# Parallel gripper with touch sensing

**Who needs it and why**
- A firm that rents robot arms to laboratories wants an electric gripper with two parallel fingers.
- Units go out for weeks, change hands, get knocked and come back dusty. They must be quick to put right between hires.
- Users pick up glassware, sample boxes and small instruments, and need to feel the contact.

**Targets**
- Takes objects from thin sheet up to 85 mm wide.
- Presses with 36 N on each finger, for as long as the user likes, in a 30 °C room. No outer surface passes 65 °C.
- Carries 1.5 kg by friction.
- Runs its full stroke in 1.2 s.
- One finger reports a touch from 0.5 N, with its force and place, the fingertip included.
- Knows its opening at power-up without moving.
- Weighs at most 800 g.
- Fits within 180 mm along the stroke, 170 mm in height and 90 mm in depth.

**Fits to**
- Arm adapter: a boss 40 mm across and 8.5 mm high, with a flat 17 mm from the axis, a 19 mm bore 7 mm deep, and four radial M2 threads at 45 degrees to the flat, 4.3 mm above the face.
- Supply and bus: one XT30 (2+2) plug from the side; 24 V, 48 W at most; RS-485. The arm's stop circuit cuts this supply.
- Camera bracket: four M3 threads, 32 mm apart across and 15 mm in height.

**Use and service**
- Indoors, dry, some dust. No washing down.
- Gripping surfaces change by hand, without tools.
- A damaged finger changes without opening the drive.
- No cable hangs outside.

**Volume**
- 300 a year.

---

## What 36 N does at the end of a long finger

An 85 mm object needs some air on each side, so I open to 98 mm: 49 mm for each jaw.

The pad's middle stands 42 mm above the carriage, and the push arrives 5.7 mm below the carriage's top. The guide therefore takes 36 N × 48 mm = 1.7 N m, or 36 × 79 = 2.8 N m when only the tip grips.

The payload weighs 14.7 N. Two faces at 36 N hold it with a friction coefficient of 0.2, or 0.4 when the arm doubles the load. Dry silicone gives that; an oily object may slip.

The worst case is a fixed object that only one finger touches. That finger then takes both jaws' force, 72 N.

## Choosing the chain from motor to pad

| Choice | Taken | Alternative | Why it loses |
|---|---|---|---|
| Jaw drive | double crank, two links | left-and-right screw | at 2 mm lead it resists being pushed back, so motor current says little about grip |
| | | pinion and two racks | needs only 72 N × 15 mm = 1.1 N m, but has open teeth in a dusty rented unit |
| Guide | one ball rail, two carriages | plain bushes on rods | at friction 0.15 a bush shorter than 2 × 0.15 × 79 = 24 mm jams in a tip grip |
| Reduction | wide motor, one 10:1 stage | small 0.02 N m motor | needs over 110:1, whose friction hides light forces |
| Touch | floating pad with magnets | motor current alone | cannot tell where the touch is |

## A crank that stays off dead centre

The crank pins sit at radius 30, the links are 40 long, and the jaw pivots run 17.5 beside the rail. The crank swings 109.5 degrees, symmetrically about the line across the rail, and its arms stay at least 35 degrees out of line with the links. At both ends the links lie almost parallel to the rail.

The lever is 17 mm at the ends and 31 mm at most. Holding 36 N on both fingers takes 72 × 0.0313 = 2.25 N m near mid stroke and about 1.25 N m at the ends. The controller caps the torque along this curve. With equal grip the two link forces form a pure couple, so the crank's bearing sees almost no side load.

The rail bridges the crank with 2 mm over its disc. Each deck arm has a wall on one side and its link on the other.

## Does every link of the chain hold?

| Item | Needs | Has |
|---|---|---|
| Motor | 2.25 / (10 × 0.95) = 0.24 N m, 1.8 A | 0.26 N m, 2 A rated |
| Gear mesh | 2.25 N m / (3 × 9 mm × 2) = 42 N; 42 / (6 × 0.3 × 0.3) = 78 MPa with a form factor of 0.3 | case-hardened sun and planets, alloy steel ring |
| Jaw bush | 38 N / (4 × 3) = 3 MPa | lined plain bush |
| Carriage, tip grip | 2.8 N m pitch, 36 × 17.5 = 0.6 N m yaw | 4.7 and 3.9 N m; 77% used together |
| Rail at a screw hole | 2,840 N mm / 12 mm³ = 240 MPa | hardened steel |
| Finger, tip grip | 36 N × 32 mm / 250 mm³ = about 5 MPa at the upper pocket | printed PA12 |

The sun has 12 teeth, the planets 48 and the ring 108, all of module 0.3. The 39 mm rotor clears the housing's flat walls by 0.5. The stator's bore is 15 mm, too small for this ring gear, so the gears stand above the motor.

## Sensing touch and opening

Each pad is silicone moulded round an aluminium carrier. Ten studs of 3.4 mm hold it 0.8 off the finger. At 36 N on the pad's middle they bear 36 / 91 mm² = 0.4 MPa and should yield about 0.2. In a tip grip the top two carry most of it, and the carrier may land on the finger. The force then reads low, so the top studs must grow if tests show it. On the sensing side four magnets in the carrier face four three-axis magnetometers. Barbs on the studs snap into the finger, so no tool is needed.

The rotor turns 1,095 degrees over the stroke, about three turns, so its encoder alone is ambiguous. A second magnet under the crank tells the turns apart.

## Making 300 a year

At this volume I avoid hard tooling, except a simple mould for the pads and broaches for the ring gear and the rotor hub.

| Pieces | Material | Process | What it asks of the shape |
|---|---|---|---|
| Deck, housing, cover | 6061-T6 | milled, anodised | cutter radii inside; both rail seats cut in one clamping |
| Motor plate | 6061-T6 | milled, bored | gear-side seats cut together |
| Crank, links, jaw plates | 7075-T6 | milled, anodised | pivot seats in one clamping |
| Planet carrier, rotor hub, spacer | 7075-T6 | turned, the first two also milled | seats on one axis |
| Cage plate | 7075-T6 | milled | pin holes reamed together |
| Sun shaft, planets | 16MnCr5 | turned, hobbed, hardened, ground | a neck below the sun |
| Ring gear | 42CrMo4 | milled, broached, ground | teeth open at both ends |
| Fingers, cable clip | PA12 | nylon powder printing | brass takes screw clamping in the fingers |
| Sleeves, pillars, magnet holder | brass C360 | turned | round or hexagon bar |
| Pad carrier; retainer | 5052; stainless 304 | laser-cut | flat |
| Pads | silicone | moulded on their carrier | barbs that strip from the mould |
| Grommet | EPDM | laser-cut | flat |
| Three boards | FR4 | etched, reflowed | flat |

I buy the size 7 guide, frameless motor, bearings, bushes, shoulder screws, magnets and connectors.

## Getting wires to a moving finger

The inlet sits on the driver board, which hangs on four pillars under the rotor and also carries the encoder. The main board stands upright in the housing's bulge. Three phase leads, two thermistor wires and a 14-wire lead stay inside.

A four-wire ribbon leaves under the deck and rolls in a loop of about R6 in a channel beside the rail. A clip then leads it up into the sensing finger, where it unplugs behind the pad.

## Order of assembly and repair

1. Fit the output bearing, carrier with planets, and ring gear into the deck from below.
2. Build the motor on its plate with the main board, and screw it to the deck.
3. Pass the ribbon down its channel; fit the grommet and crank.
4. Hang the driver board, plug in its leads, and close housing and cover.
5. Fit the rail, links, jaw plates, fingers and pads.
6. Calibrate opening and force.

To change a finger, pull off its pad, unplug the ribbon where there is one, and undo three screws. The drive stays shut.

## Targets, and what I accept

| Target | Verdict |
|---|---|
| 0 to 85 mm objects | met: 0 to 98 |
| 36 N a finger | to be tested: on calculation the motor has 9% to spare at mid stroke and the guide 23% in a tip grip, but the gear loss and the guide's rating are still to be confirmed |
| Continuous hold, under 65 °C | to be tested: 1.5 × 1.65 ohm × (1.8 A)² × 1.2 = about 10 W hot; with 2 W from the electronics, 12 / (12 W/m²K × 0.03 m²) = 33 K, so 63 °C on average. The hottest spot beside the motor has to be worked out, and needs more cooling surface if it passes 65 |
| 1.5 kg | missed when the stop circuit cuts the supply, as the grip goes with it. Under power, to be tested: needs friction 0.2 at rest and 0.4 in motion. Held by the tips, the doubled load along the stroke puts 51 N on one finger and its guide at 108%, so it needs a larger guide, or the firm's consent to full loads at the pad's middle only. Roll from a load across the stroke, 14.7 N × 78 mm = 1.15 N m, has to be added |
| Stroke in 1.2 s | 109.5 / 120 degrees/s = 0.91 s, plus ramps; to be tested |
| Touch from 0.5 N, with its place | to be tested, at the fingertip too |
| Opening known at power-up | to be tested over the full stroke |
| 800 g | 682 g of pieces and about 8 g of wires and chips make 690 g without the brake; to be weighed with it |
| 180 × 170 × 90 | 160 × 150 × 77 with the crank's swing, but without the brake; to be checked with it |
| 24 V, 48 W | met: about 10 W heat and 5 W motion under the torque cap, plus 2 W electronics, make 17 W; to be checked with the brake |
| Arm, plug, bus and camera fits | met in size: boss 40 × 8.5 with its flat at 17, bore 19 × 7, M2 at 4.3; XT30 (2+2) at the side; camera M3 at 32 × 15. RS-485 is to be tested |
| Pads by hand, fingers without opening the drive | fingers: met by three screws; pads: ten snap studs, whose pull by hand is to be tested; a new pad or finger on the sensing side needs its force calibrated again |
| No cable outside | met: the ribbon's loop stays between rail and wall |
| 300 a year | met by the processes chosen |

The weak spots are my trade-offs:

- There is no brake, and the gearing can be driven backwards. The grip is lost when the supply is cut. The arm's stop circuit does just that and could drop a load on someone, so the need to carry is missed there. Before release the rotor needs a spring-applied brake that closes on each grip while the motor still presses, with a hand release for trapped fingers. It has to hold at least 2.25 / 10 = 0.23 N m at the rotor. Its type, its place and the way to its release have to be worked out within the 20 mm of height and 110 g that are left. The grip it keeps, and the size, weight and heat it adds, have to be tested against the targets.
- Only the controller keeps the grip at 36 N. If it failed at the motor's peak, 5.2 N m at the crank, a jaw could press 5.2 / (2 × 0.0172) = 151 N and overload its carriage. It could also crush a user's finger, so the motor bridge has a hardware current limit at the rated 2 A that works without the controller. That leaves 0.26 × 10 × 0.95 / (2 × 0.0172) = 72 N a finger, or 144 N where only one touches, still too much for the guide. The hardware limit must therefore follow the crank's angle too, and its effect on a trapped hand has to be assessed.
- A fixed object touched by one finger puts 72 N there, which overloads the guide. This stays open: it needs a guide for 72 × 79 = 5.7 N m of pitch and 1.3 of yaw, or the firm's word that gripping centred or at half force will do.
- The touch pad gives one force and one place, not several contacts.
- With the pads shut, the crank's ends are only 1.4 from the corners of the deck's walls, which lets each jaw overrun by about 0.8. Whether fingers and guide yield more when the tips grip a thin sheet has to be worked out, and the walls cut back if so.
- The carriages have end seals, but the channel and linkage are open to dust, and need a cover if a dust test stops them.
- What a knock on a fingertip does to the guide and the gear teeth has still to be worked out.

design.py (build123d, millimetres) builds the pieces and their assembly, and ends with product, the parts list, where each made piece names the folder of its shop programs. Its other words: bodies: what moves as one, the first standing still; joins: how the copies of a body hold; joints: a tree, each at 0 in the pose drawn; stops: copies that meet at the end of a range; loops: pins that close a linkage; couples: gears, screws, belts and cables; cables: drawn only; order: each copy with the way it comes from, and how far; show: about six seconds of the product at work; stands: false if it is held, hung or bolted down; mounted: what a wall, door or bench holds; planet: wheels on a carrier; part_of: the larger machine; yearly: how many are made in a year; spec: the ratings, loads, sizes and flows of such a product; drives: what moves each axis; tools: tool points with their payload. Part 1 of 2:

FILE: design.py
"""Brushless tactile parallel gripper: a planetary drive turns a double crank, and two links slide two jaws on one ball rail."""

import functools
import math

from build123d import *


HEIGHT, WIDTH, OPENING = 150, 160, 98
LEAD_IN = 0.3  # chamfer on seats, spigots and seams
EDGE_R = 1  # blend on the outer edges
PILOT_PLAY = 0.04  # on diameter, off the spigot
BEARING_PRESS, DOWEL_PRESS = 0.01, 0.02  # interference on diameter
BEARING_SLIDE, BOND_PLAY = 0.01, 0.1  # play on diameter: of a ring that slides on its seat, of a piece that is bonded in
RUN_GAP = 0.5  # between pieces that pass each other
REAM_STOCK, REAM_RELIEF = 0.2, 0.6  # the drill before a reamer: so much smaller, so much deeper
PITCH = {1.2: 0.25, 2: 0.4, 2.5: 0.45, 3: 0.5}  # ISO metric coarse
CLEAR = {2: 2.4, 2.5: 2.9, 3: 3.4}  # clearance holes
CAP_HEAD = {2: (3.8, 2, 1.5), 2.5: (4.5, 2.5, 2), 3: (5.5, 3, 2.5)}  # ISO 4762: diameter, height, key
SINK = 2.24  # ISO 10642: head diameter over thread diameter

BOSS_D, BOSS_H, BOSS_FLAT = 40, 8.5, 17
BOSS_BORE, BOSS_BORE_DEPTH = 19, 7  # depth
BOSS_SCREW_Z, BOSS_SCREW_DEPTH, BOSS_SCREW_ANGLES = 4.3, 5, (45, 135, 225, 315)
COVER_T = 4
COVER_FLOOR, COVER_LIP_H, COVER_LIP_T = 1.2, 1.5, 1
INLET_SUMP, PHASE_SUMP, SUMP_R = (15, 8, 1.5), (5, 12, 0.4), 2.2  # pockets in the floor under the sockets' solder joints

# Housing
HOUSING_H, HOUSING_R, HOUSING_W, HOUSING_END = 41.5, 29, 44, 36
HOUSING_CORNER_R, HOUSING_BLEND_R = 2, 6
HOUSING_WALL, ROOM_BACK, ROOM_POST_X, ROOM_NOSE_W = 2, 20.3, 27.5, 27
ROOM_BACK_R, ROOM_R, ROOM_POST_R = 6, 3.5, 2
CASE_SCREWS = [(x, side * y) for x, y in ((-23.5, 6), (31.2, 17.2)) for side in (-1, 1)]
CASE_THREAD = 8
WINDOW_W, WINDOW_H = 17, 5.6
RELIEF_WALL = 1.1  # where the housing slides over the inlet
MOUNT_D, MOUNT_L, MOUNT_Y, MOUNT_ZS = 7.4, 6.2, 16, (14.5, 29.5)  # camera bosses
MOUNT_THREAD = 6

# Deck
DECK_D, DECK_T, ARM_W, ARM_CORNER_R, ARM_BLEND_R = 67, 8, 26, 3, 6
WALL_H, WALL_START, WALL_T, END_WALL_T, WALL_R = 12.5, 29, 3.7, 1.2, 0.5
SEAT_H, SEAT_EDGE, SEAT_BLEND_R = 6.2, 4.5, 4  # rib that carries the rail
SHOULDER_H, POCKET_R = 1, 2.1
LUG_D, LUG_H, LUG_AT, LUG_R = 9.4, 3.6, (-10.5, -25), 2
DECK_SPIGOT_H, DECK_LIP, DECK_OPENING = 1, 1, 24
CASE_BORE, DRIVE_BORE = (6, 3.3), (5, 2.7)  # counterbores
CHANNEL_W, CHANNEL_FLOOR, CHANNEL_ENDS = 4.6, 2, (12, 73.7)  # the finger cable rolls in it, between the rail and the far wall
GROOVE_W, GROOVE_TOP, GROOVE_WAY = 3.4, 2.5, ((7.3, 19.8), (20, 19.8), (25, 14.8))  # leads it on under the deck; a plug passes where the two meet
SENSOR_POCKET = (5.4, 12, 7)  # takes the main board's tongue

# Rail and carriages: miniature ball guide of size 7, IKO LWL7, whose carriage bears 4.7 N m in pitch and 3.9 in yaw
RAIL_W, RAIL_H, RAIL_L, RAIL_PITCH, RAIL_HOLES, RAIL_BORE = 7, 5, 155, 15, 10, (4.2, 2.3)
RAIL_THREAD = 4.5
CARRIAGE_W, CARRIAGE_H, CARRIAGE_GAP, CARRIAGE_BODY, CARRIAGE_L = 17, 8, 1.5, 14.3, 22.5
CARRIAGE_HOLES, CARRIAGE_THREAD = (12, 8), 2.5
CAP_SCREW_X, CAP_SCREW_Z, CAP_SCREW_D, CAP_SCREW_PROUD = 4, 6.4, 2.4, 0.5

# Crank and links
CRANK_R, CRANK_DISC_D, CRANK_T, CRANK_GAP, CRANK_PAD_H = 30, 42, 3.5, 0.7, 2
CRANK_BLEND_R = 3.2
LINK_L, LINK_W, LINK_T, LINK_BOSS_T = 40, 10, 4, 6
CRANK_MAGNET, CRANK_MAGNET_R = (6, 2), 21  # under the near arm; it tells the rotor's three turns apart
PIVOT_D, PIVOT_HEAD, PIVOT_THREAD, CRANK_SHOULDER, JAW_SHOULDER = 4, (6, 2, 2), 4, 8, 4  # M3 shoulder screws; head: diameter, height, key
BUSH_D, CRANK_BUSH_L, JAW_BUSH_L, BUSH_FLANGE = 5.5, 4, 3, (9.5, 0.75)  # plain bushes
LINK_PLAY, LINK_HOLE = 0.25, 4.3  # the flange sets the link's height, and its jaw end floats

# Jaws: y counts from the pad's face, z from the top of the carriage
EAR_X, EAR_Y, EAR_DROP, EAR_SPIGOT_D = 17.5, 15.5, 2.8, 5
STOP_X, STOP_DROP = 11.8, 7  # lug under the ear, which meets the deck's end block
PLATE_T, PLATE_W, PLATE_FRONT, PLATE_BACK, PLATE_R, PLATE_ARM_X = 3, 20, 6.1, 29, 2.1, 15
FINGER_H, FOOT_FRONT, FOOT_H, FOOT_CORNER_R, LEDGE, TIP_BACK = 73.8, 2, 11.5, 9, 3.5, 9
FINGER_BLEND, FOOT_BLEND, POCKET_BLEND = 1.2, 0.6, 0.5
FINGER_SIDE = [(20.3, 3.5), (18.2, 11), (16, 23), (14.5, 34.5), (13, 46.5), (11.5, 56), (10, 64), (7.8, FINGER_H)]  # half width, z
FINGER_BACK = [(31, 3.3), (27, 11), (22.2, 22.7), (17.7, 34.6), (13.6, 46.4), (11.7, 56), (11.3, 64)]  # y, z
POCKET_W, POCKET_CORNER_R, POCKETS = 18.6, 2.5, ((19.3, 6), (11.4, 35))  # back wall and floor of each pocket
NOTCH_X, NOTCH_Y, NOTCH_H = 12.5, 10, 2.5  # clears the other link's screw
PRINT_PLAY = 0.2
TOE_SCREW = (0, 14.2)  # holds the finger's front down against the grip
# Brass sleeves take the clamping force of the finger's screws, and their flanges hold the nylon down.
FINGER_SLEEVE, TOE_SLEEVE, SLEEVE_FLANGE_T = (2.2, 3.2, 4.2, 2.8), (2.7, 3.5, 5.1, 3.4), 0.6  # bore, shank, flange, length
# The pad is moulded round a stiff carrier and floats on ten silicone studs, so a touch anywhere on it moves the magnets.
PAD_T, PAD_INSET, PAD_BEVEL, PAD_CORNER_R, CARRIER_T, CARRIER_INSET = 2.7, 0.6, 1.3, 2, 1.5, 2
TREAD_START, TREAD_PITCH, TREAD_COUNT, TREAD_W, TREAD_DEPTH = 14.5, 2, 20, 0.8, 0.3
STUDS = [(side * x, z) for x, z in ((12, 17), (10.5, 29), (9.2, 41), (7.7, 53), (3.2, 69.3)) for side in (-1, 1)]
STUD, STUD_NECK, STUD_BARB, STUD_ROOM, KEY_D = (3.4, 1.6), (2.2, 1), (3, 1.8, 1.4), 0.3, 2  # each runs through the carrier and snaps into the finger
TAXELS, TAXEL_MAGNET = (27, 39, 51, 63), (3, 1)
SOCKET_ROOM, PLUG_WAY = (8, 10, 25), (-4.5, 9, 17)  # width, depth, top; the way up through the foot: from x, to x, top
CLIP_X, CLIP_T, CLIP_SLIT, CLIP_WEB, CLIP_BEND = (5.3, 8.8), 1.1, 0.7, 0.9, 2  # leads the finger cable back under the carriage
CLIP_DROP, CLIP_SHELF, CLIP_SCREW_Y, CLIP_EYE_D = 7.7, 16, 8.6, 4.4

# Planetary stage, 10:1
MODULE, PRESSURE_ANGLE, SHIFT, BACKLASH = 0.3, 20, 0.3, 0.03
SUN_TEETH, PLANET_TEETH, PLANETS = 12, 48, 3
TOOTH_CASE = 0.06  # carbonitrided; a fifth of the module leaves the teeth a tough core
RING_TEETH = SUN_TEETH + 2 * PLANET_TEETH
RATIO = 1 + RING_TEETH / SUN_TEETH
ORBIT = MODULE * (SUN_TEETH + PLANET_TEETH) / 2
OUTPUT_BEARING, PLANET_BEARING, ROTOR_BEARING = (17, 26, 5), (3, 7, 3), (5, 11, 5)  # 6803, 683, F685
PLANET_W = 2 * PLANET_BEARING[2]
RETAINER_T = 1
RING_D, RING_BODY, RING_SPIGOT_D, RING_SPIGOTS = 39, 8, 37, (1, 2)
DRIVE_SCREW_R, DRIVE_EAR_R, DRIVE_BLEND_R = 22, 3, 3.2
CARRIER_D, CARRIER_FLANGE, CARRIER_STEP, SHOULDER_D, CARRIER_SHOULDER = 30, 3.8, (23, 4.8), 19.6, 5.3
HUB_PROUD, HUB_GAP, HUB_SCREW_R, HUB_THREAD = 1.2, 0.2, 5.5, 6.7
POST_D, POST_R, POST_THREAD, THRUST_D, THRUST_H = 5.5, 12, 4.6, 4.2, 0.3
PLANET_PIN, CRANK_PIN = (PLANET_BEARING[0] - BEARING_SLIDE, 11.8), (3, 8)  # DIN 5402 needle roller; ISO 2338 dowel
CAGE_T, CAGE_HOLE = 2, 7

# Motor: frameless outer rotor, 12 slots and 14 poles
MOTOR_PLATE_T, MOTOR_RECESS, MOTOR_HUB_L, MOTOR_SHOULDER = 6, (31.5, 3.7), 14, (18, 3.5)
ROTOR_FLANGE, ROTOR_FLANGE_SEAT, ROTOR_INNER, END_PLAY = (12.5, 1), (13.4, 2), (6.9, 5), 0.2  # the lower bearing is pressed in; the upper floats by the end play
SPACER_D, FLOATING_SEAT = 6.6, 4.5
BOARD_ARM_W, BOARD_ARM_Y, BOARD_ARM_X, BOARD_ARM_THREAD = 4.4, 9.5, 29.6, 4
STATOR_D, STATOR_BORE, STATOR_L, STATOR_YOKE_D, SLOTS, TOOTH_W, SHOE_T, SLOT_MOUTH = 34, 15, 12, 19.5, 12, 2.6, 1, 1.6
COIL_WS, COIL_FROM, COIL_TO, COIL_END = (5.2, 7.6), 10.4, 15.4, 2.2  # 64 turns of 0.355 wire, which fill the slot's wedge
THERMISTOR = (4, 2, 0.6)
ROTOR_D, ROTOR_BORE, ROTOR_L, POLES, AIR_GAP, POLE_ANGLE, POLE_START = 39, 37, 15.5, 14, 0.25, 21, 2.5
ROTOR_WEB, ROTOR_RIM, ROTOR_SPIGOT, ROTOR_BOSS, ROTOR_NOSE = 1.5, 2, (35, 1.5), (9, 4.5), (6.6, 5)
ROTOR_VENTS, ROTOR_VENT_D, ROTOR_VENT_R = 6, 7, 11
COLLAR, NECK_D, SHAFT_FLAT, SHAFT_THREAD = (6.5, 1), 2.9, 2, 6.5
HOLDER_AF, HOLDER_H, HOLDER_SHANK, HOLDER_RELIEF, ENCODER_MAGNET = 8, 4.2, 5.5, (1.8, 1.2), (6, 2.5)

# Boards and sockets
DRIVER_X, DRIVER_W, DRIVER_R, DRIVER_T, DRIVER_LIFT = (-18.6, 25.7), 37.2, 4.4, 1.6, 0.1
PILLAR_D, PILLAR_AF, PILLAR_HEX, PILLAR_THREADS, WAFER_HEAD = 4, 4.5, 5, (5.5, 4), (4, 0.6)  # the driver board hangs on the drive's screws
MAIN_W, MAIN_BELOW, MAIN_ABOVE, MAIN_T, BOARD_R, BOARD_HOLE = 25, 16, 10.5, 1.6, 1, 2.2
ARM_ROOM = 0.5  # the main board is free of copper so far round the ends of the arms that carry it
TONGUE_W, TONGUE_TOP, CRANK_SENSOR_AT = 9, 18, (0, 15.3)
TOUCH_W, TOUCH_Z, TOUCH_T, TOUCH_BACK, TOUCH_SCREWS, INSERT_HOLE = 9, (18.5, 66), 1, 6.5, (33, 57), (3, 3.8)
INSERT_L, PLUG_PRESS = 3, 0.04
LEAD_WAYS, TOUCH_WAYS, HEAT_WAYS, SH_H, SH_MOUTH, SH_REAR, SH_PROUD = 14, 4, 2, 2.9, 2.6, 1.7, 2  # JST SH, 1 mm pitch
DRIVER_LEAD_AT, MAIN_LEAD_AT, MAIN_TOUCH_AT, MAIN_HEAT_AT, TOUCH_SOCKET_Z = (19, -4), (3.5, -12.7), (-2, 6.5), (4.9, 7), 21.8
PHASE_AT, PHASE_PITCH, PHASE_BODY, PHASE_PLUG_H = (22.7, 10.5), 3.5, (5.2, 11.5, 8.5), 6  # AMASS MR30
PHASE_LEG = 2.2  # clipped to this length after soldering
PHASE_LEAD_Z = 14.3  # above the stator's lower face
GROMMET_T, GROMMET_END, GROMMET_SQUEEZE, WIRE_D, LOOP_Y = 4, 28, 0.3, 0.6, 67  # the loop's centre with the jaws open

# Inlet: AMASS XT30 (2+2)
INLET_X, INLET_FRONT, INLET_H, INLET_L, INLET_WALL, INLET_DEPTH = (-6.4, 8.2), 20.7, 5.2, 13.5, 0.6, 7
INLET_SETBACK = 1.7  # of the pins
INLET_LEG_Y, INLET_LEG, LEG_D, LEG_HOLE = -7.7, 3, 1.6, 1.8  # solder legs
SIGNAL_LEG_PITCH, SIGNAL_HOLE = 2, 0.8
INLET_PINS, INLET_PIN_D, INLET_SIGNAL_X, INLET_SIGNAL_D, INLET_KEY_X = (-0.2, 4.8), 2, -4.4, 0.6, -2.6

# Heights above the mounting face
Z_HOUSING = BOSS_H + COVER_T
Z_DECK = Z_HOUSING + HOUSING_H
Z_FLOOR = Z_DECK + DECK_T
Z_RAIL = Z_FLOOR + SEAT_H
Z_JAW = Z_RAIL + CARRIAGE_H
Z_CRANK = Z_FLOOR + CRANK_GAP
Z_PIVOT = Z_CRANK + CRANK_T + CRANK_PAD_H
Z_LINK = Z_PIVOT + BUSH_FLANGE[1]
Z_CRANK_HEAD, Z_JAW_HEAD = Z_LINK + LINK_BOSS_T + LINK_PLAY, Z_LINK - LINK_PLAY
Z_BEARING = Z_FLOOR - DECK_LIP - OUTPUT_BEARING[2]
Z_CARRIER = Z_BEARING - CARRIER_SHOULDER
Z_PLANET = Z_CARRIER - THRUST_H - PLANET_W
Z_CAGE = Z_PLANET - THRUST_H - CAGE_T
Z_RING = Z_DECK - DECK_SPIGOT_H - RING_BODY
Z_MOTOR = Z_RING - MOTOR_PLATE_T
Z_STATOR = Z_MOTOR - MOTOR_SHOULDER[1] - STATOR_L
Z_COLLAR = Z_MOTOR - ROTOR_FLANGE_SEAT[1] + END_PLAY + ROTOR_FLANGE[1]
Z_NOSE = Z_MOTOR - MOTOR_HUB_L - ROTOR_FLANGE[1]
Z_ROTOR = Z_NOSE - ROTOR_NOSE[1]
Z_DRIVER = Z_HOUSING + DRIVER_LIFT - DRIVER_T
Z_MAIN = Z_MOTOR + MOTOR_PLATE_T / 2
Z_CHANNEL = Z_DECK + CHANNEL_FLOOR

# Places that follow from the sizes
STROKE = OPENING / 2
END_BLOCK_START = STROKE + EAR_Y + LINK_W / 2  # the open stop
CARRIAGE_Y = WIDTH / 2 - END_WALL_T - RUN_GAP - CAP_SCREW_PROUD - CARRIAGE_L / 2 - STROKE
JAW_SCREWS = [(sx * CARRIAGE_HOLES[0] / 2, CARRIAGE_Y + sy * CARRIAGE_HOLES[1] / 2) for sy in (-1, 1) for sx in (-1, 1)]
PLATE_SCREWS, FINGER_SCREWS = JAW_SCREWS[:2], JAW_SCREWS[2:]
RAIL_YS = [RAIL_PITCH * (k - (RAIL_HOLES - 1) / 2) for k in range(RAIL_HOLES)]
RAIL_SCREWS = [(0, y) for y in RAIL_YS if abs(y) > WALL_START]
PILLAR_L = Z_MOTOR - Z_DRIVER - DRIVER_T
# The magnet holder clamps hub, inner rings and spacer against the shaft's collar: the shaft ends short of the hub's face, and its flat runs on past the hub.
SHAFT_L, FLAT_L = Z_COLLAR - Z_ROTOR - HUB_GAP, ROTOR_NOSE[1] + HUB_GAP
JOURNAL_D, SHAFT_END_D = ROTOR_BEARING[0] - BEARING_SLIDE, ROTOR_BEARING[0] - PILOT_PLAY / 2
SPACER_L = Z_COLLAR - Z_NOSE - 2 * ROTOR_INNER[1]
SUN_Z = (Z_PLANET - 0.2 - Z_COLLAR, Z_PLANET + PLANET_W - Z_COLLAR)
HUB_TOP = CARRIER_SHOULDER + OUTPUT_BEARING[2] + HUB_PROUD
HUB_SEAT, HUB_PILOT = (OUTPUT_BEARING[0] + BEARING_PRESS, HUB_TOP - HUB_PROUD), (OUTPUT_BEARING[0] - PILOT_PLAY, HUB_TOP)
PLANET_PIN_DEPTH = PLANET_PIN[1] - CAGE_T - THRUST_H - PLANET_W
CRANK_PIN_DEPTH = CRANK_PIN[1] - (Z_CRANK + CRANK_T - Z_CARRIER - HUB_TOP)
POST_L = PLANET_W + 2 * THRUST_H
CRANK_BOSS_H = CRANK_GAP + DECK_LIP
EAR_L = Z_JAW - Z_JAW_HEAD - JAW_SHOULDER
SHOULDER_SINK = Z_PIVOT + CRANK_SHOULDER - Z_CRANK_HEAD
BUSH_SEAT_D, BUSH_SEAT_L = BUSH_D - BEARING_PRESS, CRANK_BUSH_L - BUSH_FLANGE[1] + LINK_PLAY
CHANNEL_X, CHANNEL_Y = ARM_W / 2 - WALL_T - CHANNEL_W / 2, GROOVE_WAY[0][1] + (CHANNEL_W - GROOVE_W) / 2
CLIP_SCREW, SLIT_Y = (sum(CLIP_X) / 2, CLIP_SCREW_Y), PLATE_FRONT - CLIP_T - CLIP_SLIT / 2
CABLE_X = (sum(CLIP_X) - CLIP_WEB) / 2
INLET_LEGS = [(x, INLET_LEG_Y) for x in INLET_PINS]
SIGNAL_LEGS = [(INLET_SIGNAL_X, INLET_LEG_Y - SIGNAL_LEG_PITCH * k) for k in (0, 1)]
PHASE_LEGS = [(0, PHASE_PITCH * k) for k in (-1, 0, 1)]


def polar(radius, angle):
    return radius * math.cos(math.radians(angle)), radius * math.sin(math.radians(angle))


def crank_angle(jaw):
    """Direction of the far jaw's crank arm when that jaw's pad stands so far from the centre."""
    reach, way = math.hypot(EAR_X, jaw + EAR_Y), math.atan2(jaw + EAR_Y, -EAR_X)
    return math.degrees(way + math.acos((CRANK_R**2 + reach**2 - LINK_L**2) / (2 * CRANK_R * reach)))


CRANK_OPEN = crank_angle(STROKE)
CRANK_SWING = crank_angle(0) - CRANK_OPEN
CRANK_PIN_AT = polar(CRANK_R, CRANK_OPEN)
JAW_PIN_AT = (-EAR_X, STROKE + EAR_Y)
LINK_ANGLE = math.degrees(math.atan2(JAW_PIN_AT[1] - CRANK_PIN_AT[1], JAW_PIN_AT[0] - CRANK_PIN_AT[0]))
PLANET_ANGLES = [360 / PLANETS * k for k in range(PLANETS)]
PLANET_PINS = [polar(ORBIT, a) for a in PLANET_ANGLES]
POSTS = [polar(POST_R, a + 180 / PLANETS) for a in PLANET_ANGLES]
HUB_SCREWS = [polar(HUB_SCREW_R, a + 180 / PLANETS) for a in PLANET_ANGLES]
HUB_PIN = polar(HUB_SCREW_R, 0)
DRIVE_SCREWS = [polar(DRIVE_SCREW_R, 45 + 90 * k) for k in range(4)]
UP = (Align.CENTER, Align.CENTER, Align.MIN)
DOWN = (Align.CENTER, Align.CENTER, Align.MAX)


# ---------------------------------------------------------------- features and outlines

def level(z):
    return Plane.XY.offset(z)


def under(z):
    """A plane that looks down, for holes that are drilled from below."""
    return Plane(origin=(0, 0, z), z_dir=(0, 0, -1))


def from_below(points, z):
    return [Location(Plane(origin=(x, y, z), z_dir=(0, 0, -1))) for x, y in points]


def from_above(points, z):
    return [Location((x, y, z)) for x, y in points]


def pilot_depth(size, depth):
    """The tap drill goes three pitches deeper than the thread."""
    return depth + 3 * PITCH[size]


def tapped(size, depth):
    """A blind tapped hole at each of the current locations."""
    Cylinder(size / 2, depth, align=DOWN, mode=Mode.SUBTRACT)
    Cylinder((size - PITCH[size]) / 2, pilot_depth(size, depth), align=DOWN, mode=Mode.SUBTRACT)


def bore(diameter, depth, lead_in=0):
    """A flat-bottomed hole at each of the current locations."""
    Cylinder(diameter / 2, depth, align=DOWN, mode=Mode.SUBTRACT)
    if lead_in:
        Cone(diameter / 2, diameter / 2 + lead_in, lead_in, align=DOWN, mode=Mode.SUBTRACT)


def reamed(diameter, depth):
    """A blind reamed hole at each of the current locations."""
    bore(diameter, depth)
    bore(round(diameter - REAM_STOCK, 1), depth + REAM_RELIEF)


def countersunk(size, depth):
    """A countersunk clearance hole at each of the current locations."""
    Cylinder(CLEAR[size] / 2, depth, align=DOWN, mode=Mode.SUBTRACT)
    Cone(CLEAR[size] / 2, SINK * size / 2, (SINK * size - CLEAR[size]) / 2, align=DOWN, mode=Mode.SUBTRACT)


def rim(part, z):
    """The outer edges of the largest flat face at that height."""
    return part.faces().filter_by(Plane.XY).filter_by_position(Axis.Z, z - 1e-4, z + 1e-4).sort_by(SortBy.AREA)[-1].outer_wire().edges()


def corners(sketch, *points):
    """The sketch's corners that lie nearest to the points."""
    return [sketch.vertices().sort_by_distance((x, y, 0))[0] for x, y in points]


def both_sides(x, y):
    return (x, y), (x, -y)


@functools.cache
def housing_outline():
    """Round at the back, with two flats that run on into the bulge for the main board."""
    with BuildSketch() as outline:
        Circle(HOUSING_R)
        Rectangle(HOUSING_END, HOUSING_W, align=(Align.MIN, Align.CENTER))
        Rectangle(WIDTH, HOUSING_W, mode=Mode.INTERSECT)
        fillet(corners(outline, *both_sides(HOUSING_END, HOUSING_W / 2)), HOUSING_CORNER_R)
        fillet(corners(outline, *both_sides(-HOUSING_R / 2, HOUSING_W / 2)), HOUSING_BLEND_R)
    return outline.sketch


@functools.cache
def room_outline(inset=0.0):
    """The housing's inside, between its four screw posts."""
    back, side, post = inset - ROOM_BACK, HOUSING_W / 2 - HOUSING_WALL - inset, ROOM_POST_X - inset
    nose, end = ROOM_NOSE_W / 2 - inset, HOUSING_END - HOUSING_WALL - inset
    with BuildSketch() as outline:
        Polygon((back, -side), (post, -side), (post, -nose), (end, -nose), (end, nose), (post, nose), (post, side), (back, side), align=None)
        fillet(corners(outline, *both_sides(back, side)), ROOM_BACK_R - inset)
        fillet(corners(outline, *both_sides(post, side), *both_sides(end, nose)), ROOM_R - inset)
        fillet(corners(outline, *both_sides(post, nose)), ROOM_POST_R + inset)
    return outline.sketch


@functools.cache
def housing_room():
    """The room, with a shallow relief in the wall above the inlet's window."""
    with BuildSketch() as outline:
        add(room_outline())
        with Locations((0, RELIEF_WALL - HOUSING_W / 2)):
            RectangleRounded(WINDOW_W + 2 * ROOM_R, HOUSING_W / 2, ROOM_R, align=(Align.CENTER, Align.MIN))
    return outline.sketch


@functools.cache
def boss_outline():
    with BuildSketch() as outline:
        Circle(BOSS_D / 2)
        with Locations((-BOSS_FLAT, 0)):
            Rectangle(BOSS_D, BOSS_D, align=(Align.MAX, Align.CENTER), mode=Mode.SUBTRACT)
    return outline.sketch


@functools.cache
def deck_outline():
    """A disc, two arms, and the lid of the housing's bulge."""
    with BuildSketch() as outline:
        Circle(DECK_D / 2)
        RectangleRounded(ARM_W, WIDTH, ARM_CORNER_R)
        RectangleRounded(HOUSING_END, HOUSING_W, HOUSING_CORNER_R, align=(Align.MIN, Align.CENTER))
        root = math.sqrt(DECK_D**2 - ARM_W**2) / 2
        bulge = math.sqrt(DECK_D**2 - HOUSING_W**2) / 2
        fillet(corners(outline, *both_sides(ARM_W / 2, root), *both_sides(-ARM_W / 2, root), *both_sides(bulge, HOUSING_W / 2)), ARM_BLEND_R)
    return outline.sketch


@functools.cache
def step_outline(step):
    """What stands on the far arm: the rail's "seat", its "shoulder", or the "wall" round the carriage."""
    side, end, inner, stop = ARM_W / 2, WIDTH / 2, ARM_W / 2 - WALL_T, WIDTH / 2 - END_WALL_T
    pocket, shoulder = [(-inner, stop), (inner, stop)], (RAIL_W + PILOT_PLAY) / 2
    inside, hollow, radius = {
        "seat": ([(-SEAT_EDGE, END_BLOCK_START), (-SEAT_EDGE, WALL_START)], [(-SEAT_EDGE, END_BLOCK_START)], SEAT_BLEND_R),
        "shoulder": ([(-inner, END_BLOCK_START), *pocket, (inner, END_BLOCK_START), (shoulder, END_BLOCK_START), (shoulder, WALL_START)], [*pocket, (inner, END_BLOCK_START)], POCKET_R),
        "wall": ([(-inner, END_BLOCK_START), *pocket, (inner, WALL_START)], pocket, POCKET_R),
    }[step]
    with BuildSketch() as outline:
        Polygon((side, WALL_START), (side, end), (-side, end), (-side, END_BLOCK_START), *inside, align=None)
        fillet(corners(outline, (side, end), (-side, end)), ARM_CORNER_R)
        fillet(corners(outline, (side, WALL_START)), WALL_R)
        fillet(corners(outline, *hollow), radius)
    return outline.sketch


@functools.cache
def lug_outline():
    with BuildSketch() as outline:
        with Locations(LUG_AT):
            Circle(LUG_D / 2)
        Rectangle(WIDTH, HOUSING_W + 2 * PRINT_PLAY, mode=Mode.SUBTRACT)
    return outline.sketch


def slot_along(points, width):
    """What a cutter of that width leaves along a chain of points."""
    with BuildSketch() as outline:
        for start, end in zip(points, points[1:]):
            SlotCenterPoint((Vector(start) + Vector(end)) / 2, end, width)
    return outline.sketch


@functools.cache
def groove_outline():
    return slot_along(GROOVE_WAY, GROOVE_W)


@functools.cache
def channel_outline(width=CHANNEL_W):
    return slot_along([(CHANNEL_ENDS[0], CHANNEL_Y), (CHANNEL_X, CHANNEL_Y), (CHANNEL_X, CHANNEL_ENDS[1])], width)


@functools.cache
def sensor_pocket():
    with BuildSketch() as outline:
        with Locations((BOARD_ARM_X, 0)):
            RectangleRounded(*SENSOR_POCKET[:2], POCKET_R)
    return outline.sketch


@functools.cache
def sump_outline(size, place):
    with BuildSketch() as outline:
        with Locations(place):
            RectangleRounded(*size[:2], SUMP_R)
    return outline.sketch


SUMPS = ((INLET_SUMP, ((INLET_SIGNAL_X + INLET_PINS[1]) / 2, INLET_LEG_Y - SIGNAL_LEG_PITCH / 2)), (PHASE_SUMP, PHASE_AT))


@functools.cache
def drive_outline(arms=False):
    """The round gear case with its four screw ears, and on the motor plate two arms for the main board."""
    with BuildSketch() as outline:
        Circle(RING_D / 2)
        with PolarLocations(DRIVE_SCREW_R - DRIVE_EAR_R, 4, 45):
            SlotCenterToCenter(2 * DRIVE_EAR_R, 2 * DRIVE_EAR_R)
        if arms:
            with Locations(*both_sides(0, BOARD_ARM_Y)):
                Rectangle(BOARD_ARM_X, BOARD_ARM_W, align=(Align.MIN, Align.CENTER))
            with Locations(*both_sides(DRIVE_SCREWS[0][0], (DRIVE_SCREWS[0][1] + BOARD_ARM_Y) / 2)):
                Rectangle(2 * DRIVE_EAR_R, DRIVE_SCREWS[0][1] - BOARD_ARM_Y)
        roots = [v for v in outline.vertices() if abs(math.hypot(v.X, v.Y) - RING_D / 2) < 1e-4 and abs(v.Y) > 1]
        if arms:
            roots += corners(outline, *both_sides(DRIVE_SCREWS[0][0] + DRIVE_EAR_R, BOARD_ARM_Y + BOARD_ARM_W / 2))
        fillet(roots, DRIVE_BLEND_R)
    return outline.sketch


@functools.cache
def crank_outline():
    with BuildSketch() as outline:
        Circle(CRANK_DISC_D / 2)
        SlotCenterToCenter(2 * CRANK_R, LINK_W)
        fillet([v for v in outline.vertices() if abs(abs(v.Y) - LINK_W / 2) < 1e-4 and abs(v.X) < CRANK_DISC_D / 2], CRANK_BLEND_R)
    return outline.sketch


@functools.cache
def crank_pads():
    with BuildSketch() as outline:
        SlotCenterToCenter(2 * CRANK_R, LINK_W)
        Rectangle(2 * CRANK_R - LINK_W, 2 * LINK_W, mode=Mode.SUBTRACT)
    return outline.sketch


@functools.cache
def link_outline():
    with BuildSketch() as outline:
        SlotCenterPoint((LINK_L / 2, 0), (LINK_L, 0), LINK_W)
    return outline.sketch


@functools.cache
def plate_outline(play=0.0):
    """The part of the jaw plate that nests in the finger."""
    side, arm, front, back = PLATE_W / 2 + play, PLATE_ARM_X + play, PLATE_FRONT - play, PLATE_BACK + play
    near, far = EAR_Y - LINK_W / 2 - play, EAR_Y + LINK_W / 2 + play
    with BuildSketch() as outline:
        Polygon((side, front), (side, back), (-side, back), (-side, far), (-arm, far), (-arm, near), (-side, near), (-side, front), align=None)
        fillet(corners(outline, (side, front), (side, back), (-side, back), (-side, front)), PLATE_R + play)
        fillet(corners(outline, (-side, near), (-side, far)), PLATE_R - play)
    return outline.sketch


@functools.cache
def ear_outline():
    """The jaw plate's ear; its straight end bears against the side of the carriage."""
    with BuildSketch() as outline:
        with Locations((-EAR_X, EAR_Y)):
            Circle(LINK_W / 2)
            Rectangle(EAR_X - (CARRIAGE_W + PILOT_PLAY) / 2, LINK_W, align=(Align.MIN, Align.CENTER))
    return outline.sketch


@functools.cache
def stop_outline():
    with BuildSketch() as outline:
        with Locations((-STOP_X, EAR_Y)):
            Rectangle(STOP_X - (CARRIAGE_W + PILOT_PLAY) / 2, LINK_W, align=(Align.MIN, Align.CENTER))
    return outline.sketch


@functools.cache
def finger_front(inset=0.0):
    """The finger seen from the other jaw: x across, z up."""
    side = [(x - inset, min(z, FINGER_H - inset)) for x, z in FINGER_SIDE]
    other = [(-x, z) for x, z in side]
    with BuildSketch() as outline:
        with BuildLine():
            Spline(*side)
            Line(side[-1], other[-1])
            Spline(*other)
            Polyline(other[0], (other[0][0], 0), (side[0][0], 0), side[0])
        make_face()
    return outline.sketch


@functools.cache
def pad_outline(inset, lift=0.0):
    """The finger's front above its foot."""
    with BuildSketch() as outline:
        add(finger_front(inset))
        Rectangle(WIDTH, 2 * (FOOT_H + RUN_GAP + lift), mode=Mode.SUBTRACT)
        fillet(outline.vertices().group_by(Axis.Y)[-1], PAD_CORNER_R - inset / 2)
    return outline.sketch


@functools.cache
def carrier_outline():
    with BuildSketch() as outline:
        add(pad_outline(CARRIER_INSET, CARRIER_INSET - PAD_INSET))
        fillet(outline.vertices().group_by(Axis.Y)[0], PAD_CORNER_R / 2)
        with Locations(STUDS):
            Circle(KEY_D / 2, mode=Mode.SUBTRACT)
        with Locations([(0, z) for z in TAXELS]):
            Circle((TAXEL_MAGNET[0] + BOND_PLAY) / 2, mode=Mode.SUBTRACT)
    return outline.sketch


def facing(y):
    """A plane across the finger; it looks toward the other jaw."""
    return Plane.XZ.offset(-y)


def on_front(points, y):
    return [facing(y).location * Pos(x, z) for x, z in points]


@functools.cache
def gear_outline(teeth, shift, inner=False):
    """Involute teeth, the first on +x. With inner: the hole of a ring gear, with its first gap there."""
    pitch_r, pressure = MODULE * teeth / 2, math.radians(PRESSURE_ANGLE)
    base_r = pitch_r * math.cos(pressure)
    tip_r = pitch_r + MODULE * (shift + (1.25 if inner else 1))
    root_r = pitch_r + MODULE * (shift - (0.9 if inner else 1.25))
    thickness = MODULE * (math.pi / 2 + 2 * shift * math.tan(pressure)) + (BACKLASH if inner else -BACKLASH)
    involute = lambda angle: math.tan(angle) - angle
    half = lambda r: math.degrees(thickness / (2 * pitch_r) + involute(pressure) - involute(math.acos(min(base_r / r, 1))))
    foot_r = max(root_r, base_r)
    flank = (foot_r, (foot_r + tip_r) / 2, tip_r)
    edges = []
    for k in range(teeth):
        middle, step = 360 / teeth * k, 360 / teeth
        for side in (-1, 1):
            edges.append(Edge.make_three_point_arc(*[polar(r, middle + side * half(r)) for r in flank]))
            if root_r < foot_r:
                edges.append(Edge.make_line(*[polar(r, middle + side * half(r)) for r in (root_r, foot_r)]))
        edges.append(Edge.make_three_point_arc(*[polar(tip_r, middle + side * half(tip_r)) for side in (-1, 0, 1)]))
        edges.append(Edge.make_three_point_arc(*[polar(root_r, middle + a) for a in (half(root_r), step / 2, step - half(root_r))]))
    face = Face(Wire(edges))
    return face if face.normal_at().Z > 0 else -face


@functools.cache
def flat_bore():
    """The rotor hub's hole for the flatted shaft: the usual 5 mm D of motor shafts, 4.5 over the flat."""
    with BuildSketch() as outline:
        Circle(ROTOR_BEARING[0] / 2)
        with Locations((SHAFT_FLAT + PILOT_PLAY / 4, 0)):
            Rectangle(ROTOR_BEARING[0], ROTOR_BEARING[0], align=(Align.MIN, Align.CENTER), mode=Mode.SUBTRACT)
    return outline.sketch


def raise_up(outline, low, high, mode=Mode.ADD):
    """Extrudes an outline between two heights."""
    return extrude(Pos(0, 0, low) * outline, high - low, dir=(0, 0, 1), mode=mode)


# ---------------------------------------------------------------- body

def make_cover():
    lip_top = Z_HOUSING + COVER_LIP_H
    with BuildPart() as cover:
        raise_up(housing_outline(), BOSS_H, Z_HOUSING)
        fillet(rim(cover, BOSS_H), EDGE_R)
        chamfer(rim(cover, Z_HOUSING), LEAD_IN)
        raise_up(boss_outline(), 0, BOSS_H)
        fillet(rim(cover, 0), EDGE_R)
        raise_up(room_outline(PILOT_PLAY), Z_HOUSING, lip_top)
        chamfer(rim(cover, lip_top), LEAD_IN)
        raise_up(room_outline(COVER_LIP_T), BOSS_H + COVER_FLOOR, lip_top, Mode.SUBTRACT)
        for size, place in SUMPS:
            raise_up(sump_outline(size, place), BOSS_H + COVER_FLOOR - size[2], Z_HOUSING, Mode.SUBTRACT)
        with Locations((0, -HOUSING_W / 2, Z_HOUSING)):
            Box(WINDOW_W, HOUSING_W / 2, COVER_LIP_H, align=UP, mode=Mode.SUBTRACT)
        with Locations(from_below(CASE_SCREWS, BOSS_H)):
            countersunk(3, COVER_T)
        with Locations(under(0)):
            bore(BOSS_BORE, BOSS_BORE_DEPTH, LEAD_IN)
        with Locations([Plane(origin=(*polar(BOSS_D / 2, a), BOSS_SCREW_Z), z_dir=(*polar(1, a), 0)) for a in BOSS_SCREW_ANGLES]):
            tapped(2, BOSS_SCREW_DEPTH)
    return cover.part


def make_housing():
    mounts = [Plane(origin=(HOUSING_END + MOUNT_L, side * MOUNT_Y, z), z_dir=(1, 0, 0)) for side in (-1, 1) for z in MOUNT_ZS]
    with BuildPart() as housing:
        raise_up(housing_outline(), 0, HOUSING_H)
        raise_up(housing_room(), 0, HOUSING_H, Mode.SUBTRACT)
        chamfer([edge for face in housing.faces().filter_by(Plane.XY) for edge in face.edges()], LEAD_IN)
        with Locations(mounts):
            Cylinder(MOUNT_D / 2, MOUNT_L, align=DOWN)
        fillet(housing.edges().group_by(Axis.X)[-1], EDGE_R)
        with Locations(mounts):
            tapped(3, MOUNT_THREAD)
        with Locations((0, -HOUSING_W / 2, 0)):
            Box(WINDOW_W, HOUSING_W / 2, WINDOW_H, align=UP, mode=Mode.SUBTRACT)
        with Locations(from_above(CASE_SCREWS, HOUSING_H) + from_below(CASE_SCREWS, 0)):
            tapped(3, CASE_THREAD)
    return housing.part


def make_deck():
    top = DECK_T + WALL_H
    with BuildPart() as arms:  # here the upper edge stays square
        raise_up(deck_outline(), DECK_T / 2, DECK_T)
        Box(WIDTH, 2 * WALL_START, 4 * DECK_T, mode=Mode.SUBTRACT)
    with BuildPart() as end:
        raise_up(step_outline("seat"), DECK_T, DECK_T + SEAT_H)
        raise_up(step_outline("shoulder"), DECK_T + SEAT_H, DECK_T + SEAT_H + SHOULDER_H)
        raise_up(step_outline("wall"), DECK_T + SEAT_H + SHOULDER_H, top)
        chamfer(rim(end, top), LEAD_IN)
    with BuildPart() as lug:
        with Locations(LUG_AT):
            Cylinder(LUG_D / 2, LUG_H, align=DOWN)
        fillet(rim(lug, -LUG_H), LUG_R)
        raise_up(lug_outline(), -LUG_H, 0, Mode.INTERSECT)
    with BuildPart() as deck:
        raise_up(deck_outline(), 0, DECK_T)
        fillet(rim(deck, 0) + rim(deck, DECK_T), EDGE_R)
        add(arms.part)
        with PolarLocations(0, 2):
            add(end.part)
        raise_up(room_outline(PILOT_PLAY), -DECK_SPIGOT_H, 0)
        chamfer(rim(deck, -DECK_SPIGOT_H), LEAD_IN)
        add(lug.part)
        with Locations(under(-DECK_SPIGOT_H)):
            bore(RING_SPIGOT_D, RING_SPIGOTS[1] + RETAINER_T, LEAD_IN)
        with Locations(under(Z_BEARING - Z_DECK)):
            bore(OUTPUT_BEARING[1] - BEARING_PRESS, OUTPUT_BEARING[2], LEAD_IN)
            bore(DECK_OPENING, DECK_T)
        raise_up(groove_outline(), -DECK_SPIGOT_H, GROOVE_TOP, Mode.SUBTRACT)
        raise_up(channel_outline(), CHANNEL_FLOOR, DECK_T + SEAT_H + SHOULDER_H, Mode.SUBTRACT)
        raise_up(sensor_pocket(), -DECK_SPIGOT_H, SENSOR_POCKET[2], Mode.SUBTRACT)
        for size, points, head in ((3, CASE_SCREWS, CASE_BORE), (2.5, DRIVE_SCREWS, DRIVE_BORE)):
            with Locations(from_above(points, DECK_T)):
                bore(CLEAR[size], DECK_T + DECK_SPIGOT_H)
                bore(*head)
        with Locations(from_above(RAIL_SCREWS, DECK_T + SEAT_H)):
            tapped(2, RAIL_THREAD)
    return deck.part


# ---------------------------------------------------------------- linkage

def make_crank():
    with BuildPart() as crank:
        raise_up(crank_outline(), 0, CRANK_T)
        raise_up(crank_pads(), CRANK_T, CRANK_T + CRANK_PAD_H)
        Cylinder(SHOULDER_D / 2, CRANK_BOSS_H, align=DOWN)
        with Locations(under(-CRANK_BOSS_H)):
            bore(OUTPUT_BEARING[0], HUB_PROUD + HUB_GAP, LEAD_IN)
        with Locations(from_above(HUB_SCREWS, CRANK_T)):
            countersunk(3, CRANK_T + CRANK_BOSS_H)
        with Locations(HUB_PIN):
            Hole(CRANK_PIN[0] / 2)
        with Locations(from_above([(CRANK_R, 0), (-CRANK_R, 0)], CRANK_T + CRANK_PAD_H)):
            Hole(3 / 2)  # M3
            bore(PIVOT_D, SHOULDER_SINK)
        with Locations(from_below([(-CRANK_MAGNET_R, 0)], 0)):
            bore(CRANK_MAGNET[0] + BOND_PLAY, CRANK_MAGNET[1])
    return crank.part


def make_link():
    with BuildPart() as link:
        raise_up(link_outline(), 0, LINK_T)
        Cylinder(LINK_W / 2, LINK_BOSS_T, align=UP)
        chamfer(rim(link, 0) + rim(link, LINK_BOSS_T), LEAD_IN)
        Hole(LINK_HOLE / 2)
        with Locations(under(0)):
            reamed(BUSH_SEAT_D, BUSH_SEAT_L)
            bore(BUSH_SEAT_D, LEAD_IN, LEAD_IN)
        with Locations(from_below([(LINK_L, 0)], 0)):
            bore(BUSH_SEAT_D, LINK_T, LEAD_IN)
    return link.part


def make_jaw_plate():
    with BuildPart() as plate:
        raise_up(plate_outline(), 0, PLATE_T)
        raise_up(ear_outline(), -EAR_DROP, 0)
        raise_up(stop_outline(), -STOP_DROP, 0)
        with Locations((-EAR_X, EAR_Y)):
            Cylinder(EAR_SPIGOT_D / 2, EAR_L, align=DOWN)
            Hole(3 / 2)  # M3
        with Locations(from_above(PLATE_SCREWS, PLATE_T)):
            countersunk(2, PLATE_T)
        with Locations(FINGER_SCREWS):
            Hole(CLEAR[2] / 2)
        with Locations(TOE_SCREW):
            Hole(2.5 / 2)  # M2.5
        with Locations(CLIP_SCREW):
            Hole(2 / 2)  # M2
    return plate.part


def make_cable_clip():
    """It hangs in front of the carriage. The finger cable is laid sideways into its slit, and lies on its shelf clear of the crank."""
    front, top, shelf = SLIT_Y - CLIP_SLIT / 2 - CLIP_T, PLATE_T + CLIP_T, -CLIP_DROP - CLIP_SLIT / 2
    with BuildPart() as clip:
        with BuildSketch(Plane.YZ.offset(CLIP_X[0])) as side:
            Polygon((front, -RUN_GAP), (front, shelf - CLIP_T), (CLIP_SHELF, shelf - CLIP_T), (CLIP_SHELF, shelf), (PLATE_FRONT, shelf), (PLATE_FRONT, PLATE_T),
                    (CLIP_SCREW_Y, PLATE_T), (CLIP_SCREW_Y, top), (PLATE_FRONT - CLIP_T, top), (PLATE_FRONT - CLIP_T, -RUN_GAP), align=None)
            fillet(side.vertices().sort_by_distance((front, shelf - CLIP_T, 0))[0], CLIP_BEND + CLIP_SLIT / 2 + CLIP_T)
        extrude(amount=CLIP_X[1] - CLIP_X[0])
        with BuildSketch(Plane.YZ.offset(CLIP_X[0])):
            for way, mode in ((1, Mode.ADD), (-1, Mode.SUBTRACT)):
                with Locations((SLIT_Y + CLIP_SHELF, CLIP_SHELF - CLIP_DROP)):
                    RectangleRounded(2 * CLIP_SHELF + way * CLIP_SLIT, 2 * CLIP_SHELF + way * CLIP_SLIT, CLIP_BEND + way * CLIP_SLIT / 2, mode=mode)
        extrude(amount=CLIP_X[1] - CLIP_X[0] - CLIP_WEB, mode=Mode.SUBTRACT)
        with Locations((*CLIP_SCREW, top)):
            Cylinder(CLIP_EYE_D / 2, CLIP_T, align=DOWN)
            bore(CLEAR[2], CLIP_T)
    return clip.part


def make_grommet():
    """It holds the finger cable on the channel's floor, and shuts the way into the housing."""
    with BuildPart() as grommet:
        with BuildSketch():
            add(channel_outline(CHANNEL_W + GROMMET_SQUEEZE))
            Rectangle(WIDTH, 2 * GROMMET_END, mode=Mode.INTERSECT)
        extrude(amount=GROMMET_T)
    return grommet.part

# ---------------------------------------------------------------- fingers

def make_finger(cable=False):
    depth, half = FINGER_BACK[0][0], FINGER_SIDE[0][0]
    with BuildPart() as finger:
        extrude(facing(FOOT_FRONT) * finger_front(), depth, dir=(0, 1, 0))
        with BuildSketch(Plane.YZ.offset(-depth)):
            with BuildLine():
                Spline(*FINGER_BACK)
                Polyline(FINGER_BACK[-1], (TIP_BACK, FINGER_H), (0, FINGER_H), (0, 0), (depth, 0), FINGER_BACK[0])
            make_face()
        extrude(amount=2 * depth, mode=Mode.INTERSECT)
        with BuildSketch():
            RectangleRounded(2 * half, 2 * depth, FOOT_CORNER_R)
        extrude(amount=FINGER_H, mode=Mode.INTERSECT)
        fillet([edge for edge in finger.edges() if edge.center().Z > 0.1 and edge.center().Y > FOOT_FRONT + 0.1], FINGER_BLEND)
        with Locations((0, LEDGE, FOOT_H)):
            Box(WIDTH, depth, FINGER_H, align=(Align.CENTER, Align.MAX, Align.MIN), mode=Mode.SUBTRACT)
        fillet(finger.faces().sort_by(Axis.Y)[0].edges().filter_by(lambda edge: edge.center().Z < FOOT_H - 0.1) + rim(finger, 0), FOOT_BLEND)
        for wall, floor in POCKETS:
            with BuildSketch(level(floor)):
                with Locations((0, wall)):
                    RectangleRounded(POCKET_W, depth, POCKET_CORNER_R, align=(Align.CENTER, Align.MIN))
            extrude(amount=FINGER_H, mode=Mode.SUBTRACT)
        fillet([finger.edges().filter_by_position(Axis.Z, floor - 1e-4, floor + 1e-4).sort_by(Axis.Y)[-1] for _, floor in POCKETS], POCKET_BLEND)
        with BuildSketch():
            with Locations((NOTCH_X, NOTCH_Y)):
                RectangleRounded(depth, depth, LINK_W / 2, align=(Align.MIN, Align.MIN))
        extrude(amount=NOTCH_H, mode=Mode.SUBTRACT)
        raise_up(plate_outline(PRINT_PLAY), 0, PLATE_T, Mode.SUBTRACT)
        with Locations(from_below([(-EAR_X, EAR_Y)], 0)):
            bore(CLEAR[3], PLATE_T / 2)
        for points, (_, shank, flange, length) in ((FINGER_SCREWS, FINGER_SLEEVE), ([TOE_SCREW], TOE_SLEEVE)):
            with Locations(from_above(points, PLATE_T + length - SLEEVE_FLANGE_T)):
                bore(shank + BOND_PLAY, length)
                Cylinder((flange + PRINT_PLAY) / 2, FINGER_H, align=UP, mode=Mode.SUBTRACT)
        with Locations(on_front(STUDS, PAD_T)):
            bore(STUD[0] + 2 * STUD_ROOM, STUD[1])
        with Locations(on_front(STUDS, PAD_T + STUD[1])):
            bore(*STUD_NECK, LEAD_IN)
        with Locations(on_front(STUDS, PAD_T + STUD[1] + STUD_NECK[1])):
            bore(STUD_BARB[0] + 2 * PRINT_PLAY, STUD_BARB[2] + STUD_ROOM)
        if cable:
            with BuildSketch(facing(LEDGE)):
                with Locations((0, sum(TOUCH_Z) / 2)):
                    RectangleRounded(TOUCH_W + 3 * PRINT_PLAY, TOUCH_Z[1] - TOUCH_Z[0] + 3 * PRINT_PLAY, BOARD_R)
            extrude(amount=LEDGE - TOUCH_BACK, mode=Mode.SUBTRACT)
            wide, deep, high = SOCKET_ROOM
            for left, right, top in ((-wide / 2, wide / 2, high), PLUG_WAY):
                with Locations((left, LEDGE, 0)):
                    Box(right - left, deep - LEDGE, top, align=Align.MIN, mode=Mode.SUBTRACT)
            with Locations(CLIP_SCREW):
                Cylinder(CLIP_EYE_D / 2 + STUD_ROOM, PLATE_T + CLIP_T + CAP_HEAD[2][1], align=UP, mode=Mode.SUBTRACT)
            with Locations(on_front([(0, z) for z in TOUCH_SCREWS], TOUCH_BACK)):
                bore(*INSERT_HOLE)
    return finger.part


def make_plain_finger():
    return make_finger()


def make_touch_finger():
    return make_finger(cable=True)


def make_sleeve(hole, shank, flange, length):
    with BuildPart() as sleeve:
        Cylinder(shank / 2, length, align=UP)
        with Locations(level(length)):
            Cylinder(flange / 2, SLEEVE_FLANGE_T, align=DOWN)
        Hole(hole / 2)
    return sleeve.part


def make_finger_sleeve():
    return make_sleeve(*FINGER_SLEEVE)


def make_toe_sleeve():
    return make_sleeve(*TOE_SLEEVE)


def make_pad_carrier():
    with BuildPart() as carrier:
        extrude(facing(PAD_T) * carrier_outline(), CARRIER_T, dir=(0, -1, 0))
    return carrier.part


def magnet_seats(mode):
    with Locations(on_front([(0, z) for z in TAXELS], PAD_T - CARRIER_T)):
        Cylinder((TAXEL_MAGNET[0] + BOND_PLAY) / 2, CARRIER_T, align=DOWN, mode=mode)


def make_pad():
    """It wraps the carrier's edge, and its studs rivet it to the carrier. Pulled by its lower edge, it comes off the finger."""
    with BuildPart() as pad:
        loft([facing(PAD_T) * pad_outline(PAD_INSET), facing(0) * pad_outline(PAD_INSET + PAD_BEVEL, LEAD_IN)], ruled=True)
        with Locations([(0, 0, TREAD_START + TREAD_PITCH * k) for k in range(TREAD_COUNT)]):
            Box(WIDTH, 2 * TREAD_DEPTH, TREAD_W, mode=Mode.SUBTRACT)
        extrude(facing(PAD_T) * carrier_outline(), CARRIER_T, dir=(0, -1, 0), mode=Mode.SUBTRACT)
        magnet_seats(Mode.SUBTRACT)
        with Locations(on_front(STUDS, PAD_T)):
            Cylinder(STUD[0] / 2, STUD[1], align=DOWN)
            Cylinder(STUD_NECK[0] / 2, STUD[1] + STUD_NECK[1], align=DOWN)
        with Locations(on_front(STUDS, PAD_T + STUD[1] + STUD_NECK[1])):
            Cone(STUD_BARB[1] / 2, STUD_BARB[0] / 2, STUD_BARB[2], align=DOWN)
    return pad.part


# ---------------------------------------------------------------- drive

def make_ring_gear():
    low, high = -RING_SPIGOTS[0], RING_BODY + RING_SPIGOTS[1]
    with BuildPart() as ring:
        raise_up(drive_outline(), 0, RING_BODY)
        with Locations((0, 0, low)):
            Cylinder((RING_SPIGOT_D - PILOT_PLAY) / 2, high - low, align=UP)
        chamfer(rim(ring, low) + rim(ring, high), LEAD_IN)
        with Locations(DRIVE_SCREWS):
            Hole(CLEAR[2.5] / 2)
        raise_up(gear_outline(RING_TEETH, -SHIFT, inner=True), low, high, Mode.SUBTRACT)
    return ring.part


def make_planet():
    with BuildPart() as planet:
        raise_up(gear_outline(PLANET_TEETH, -SHIFT), 0, PLANET_W)
        with Locations(level(PLANET_W), under(0)):
            bore(PLANET_BEARING[1] + BEARING_SLIDE, PLANET_W, LEAD_IN)
    return planet.part


def make_sun_shaft():
    with BuildPart() as shaft:
        Cylinder(SHAFT_END_D / 2, SHAFT_L, align=DOWN)
        Cylinder(JOURNAL_D / 2, SHAFT_L - FLAT_L, align=DOWN)
        chamfer(rim(shaft, -SHAFT_L), LEAD_IN)
        Cylinder(COLLAR[0] / 2, COLLAR[1], align=UP)
        Cylinder(NECK_D / 2, SUN_Z[0], align=UP)
        raise_up(gear_outline(SUN_TEETH, SHIFT), *SUN_Z)
        with Locations((SHAFT_FLAT, 0, -SHAFT_L)):
            Box(ROTOR_BEARING[0], ROTOR_BEARING[0], FLAT_L, align=(Align.MIN, Align.CENTER, Align.MIN), mode=Mode.SUBTRACT)
        with Locations(under(-SHAFT_L)):
            tapped(2.5, SHAFT_THREAD)
    return shaft.part


def make_rotor_spacer():
    with BuildPart() as spacer:
        Cylinder(SPACER_D / 2, SPACER_L, align=UP)
        Hole((ROTOR_BEARING[0] + BOND_PLAY) / 2)
    return spacer.part


def make_planet_carrier():
    with BuildPart() as carrier:
        for diameter, height in ((CARRIER_D, CARRIER_FLANGE), CARRIER_STEP, (SHOULDER_D, CARRIER_SHOULDER), HUB_SEAT, HUB_PILOT):
            Cylinder(diameter / 2, height, align=UP)
        chamfer(rim(carrier, HUB_TOP), LEAD_IN)
        with Locations(POSTS):
            Cylinder(POST_D / 2, POST_L, align=DOWN)
        with Locations(PLANET_PINS):
            Cylinder(THRUST_D / 2, THRUST_H, align=DOWN)
        with Locations(from_below(PLANET_PINS, -THRUST_H)):
            reamed(PLANET_PIN[0] - DOWEL_PRESS, PLANET_PIN_DEPTH)
        with Locations(from_below(POSTS, -POST_L)):
            tapped(2, POST_THREAD)
        with Locations(from_above(HUB_SCREWS, HUB_TOP)):
            tapped(3, HUB_THREAD)
        with Locations(from_above([HUB_PIN], HUB_TOP)):
            reamed(CRANK_PIN[0] - DOWEL_PRESS, CRANK_PIN_DEPTH)
    return carrier.part


def make_cage_plate():
    with BuildPart() as cage:
        Cylinder(CARRIER_D / 2, CAGE_T, align=UP)
        with Locations(PLANET_PINS):
            Cylinder(THRUST_D / 2, CAGE_T + THRUST_H, align=UP)
            Hole(PLANET_BEARING[0] / 2)
        Hole(CAGE_HOLE / 2)
        with Locations(from_below(POSTS, 0)):
            countersunk(2, CAGE_T)
    return cage.part


def make_retainer():
    with BuildPart() as retainer:
        Cylinder((RING_SPIGOT_D - 2 * PRINT_PLAY) / 2, RETAINER_T, align=UP)
        Hole(DECK_OPENING / 2)
    return retainer.part


def make_motor_plate():
    with BuildPart() as plate:
        raise_up(drive_outline(arms=True), 0, MOTOR_PLATE_T)
        Cylinder(MOTOR_SHOULDER[0] / 2, MOTOR_SHOULDER[1], align=DOWN)
        Cylinder((STATOR_BORE - PILOT_PLAY) / 2, MOTOR_HUB_L, align=DOWN)
        chamfer(rim(plate, -MOTOR_HUB_L), LEAD_IN)
        with Locations(under(-MOTOR_HUB_L)):
            bore(ROTOR_BEARING[1] - BEARING_PRESS, MOTOR_HUB_L, LEAD_IN)
        with Locations(level(-ROTOR_FLANGE_SEAT[1])):
            bore(ROTOR_BEARING[1] + BEARING_SLIDE, FLOATING_SEAT, LEAD_IN)
        with Locations(level(MOTOR_PLATE_T)):
            bore(ROTOR_FLANGE_SEAT[0], MOTOR_PLATE_T + ROTOR_FLANGE_SEAT[1])
            bore(RING_SPIGOT_D, RING_SPIGOTS[0] + HUB_GAP, LEAD_IN)
            bore(*MOTOR_RECESS)
        with Locations(DRIVE_SCREWS):
            Hole(2.5 / 2)  # M2.5
        with Locations([Plane(origin=(BOARD_ARM_X, side * BOARD_ARM_Y, MOTOR_PLATE_T / 2), z_dir=(1, 0, 0)) for side in (-1, 1)]):
            tapped(2, BOARD_ARM_THREAD)
    return plate.part


def make_pillar():
    """Round beside the rotor, with a hexagon below it; it is also the lock nut of its drive screw."""
    with BuildPart() as pillar:
        with BuildSketch():
            RegularPolygon(PILLAR_AF / 2, 6, major_radius=False)
        extrude(amount=PILLAR_HEX)
        Cylinder(PILLAR_D / 2, PILLAR_L, align=UP)
        with Locations(level(PILLAR_L)):
            tapped(2.5, PILLAR_THREADS[0])
        with Locations(under(0)):
            tapped(2, PILLAR_THREADS[1])
    return pillar.part


def make_rotor_hub():
    top = ROTOR_RIM + ROTOR_SPIGOT[1]
    with BuildPart() as hub:
        Cylinder(ROTOR_D / 2, ROTOR_RIM, align=UP)
        Cylinder((ROTOR_BORE - PILOT_PLAY) / 2, top, align=UP)
        chamfer(rim(hub, top), LEAD_IN)
        with Locations(level(top)):
            bore(ROTOR_SPIGOT[0], top - ROTOR_WEB)
        for diameter, height in (ROTOR_BOSS, ROTOR_NOSE):
            Cylinder(diameter / 2, height, align=UP)
        with PolarLocations(ROTOR_VENT_R, ROTOR_VENTS):
            Hole(ROTOR_VENT_D / 2)
        raise_up(flat_bore(), 0, ROTOR_NOSE[1], Mode.SUBTRACT)
    return hub.part
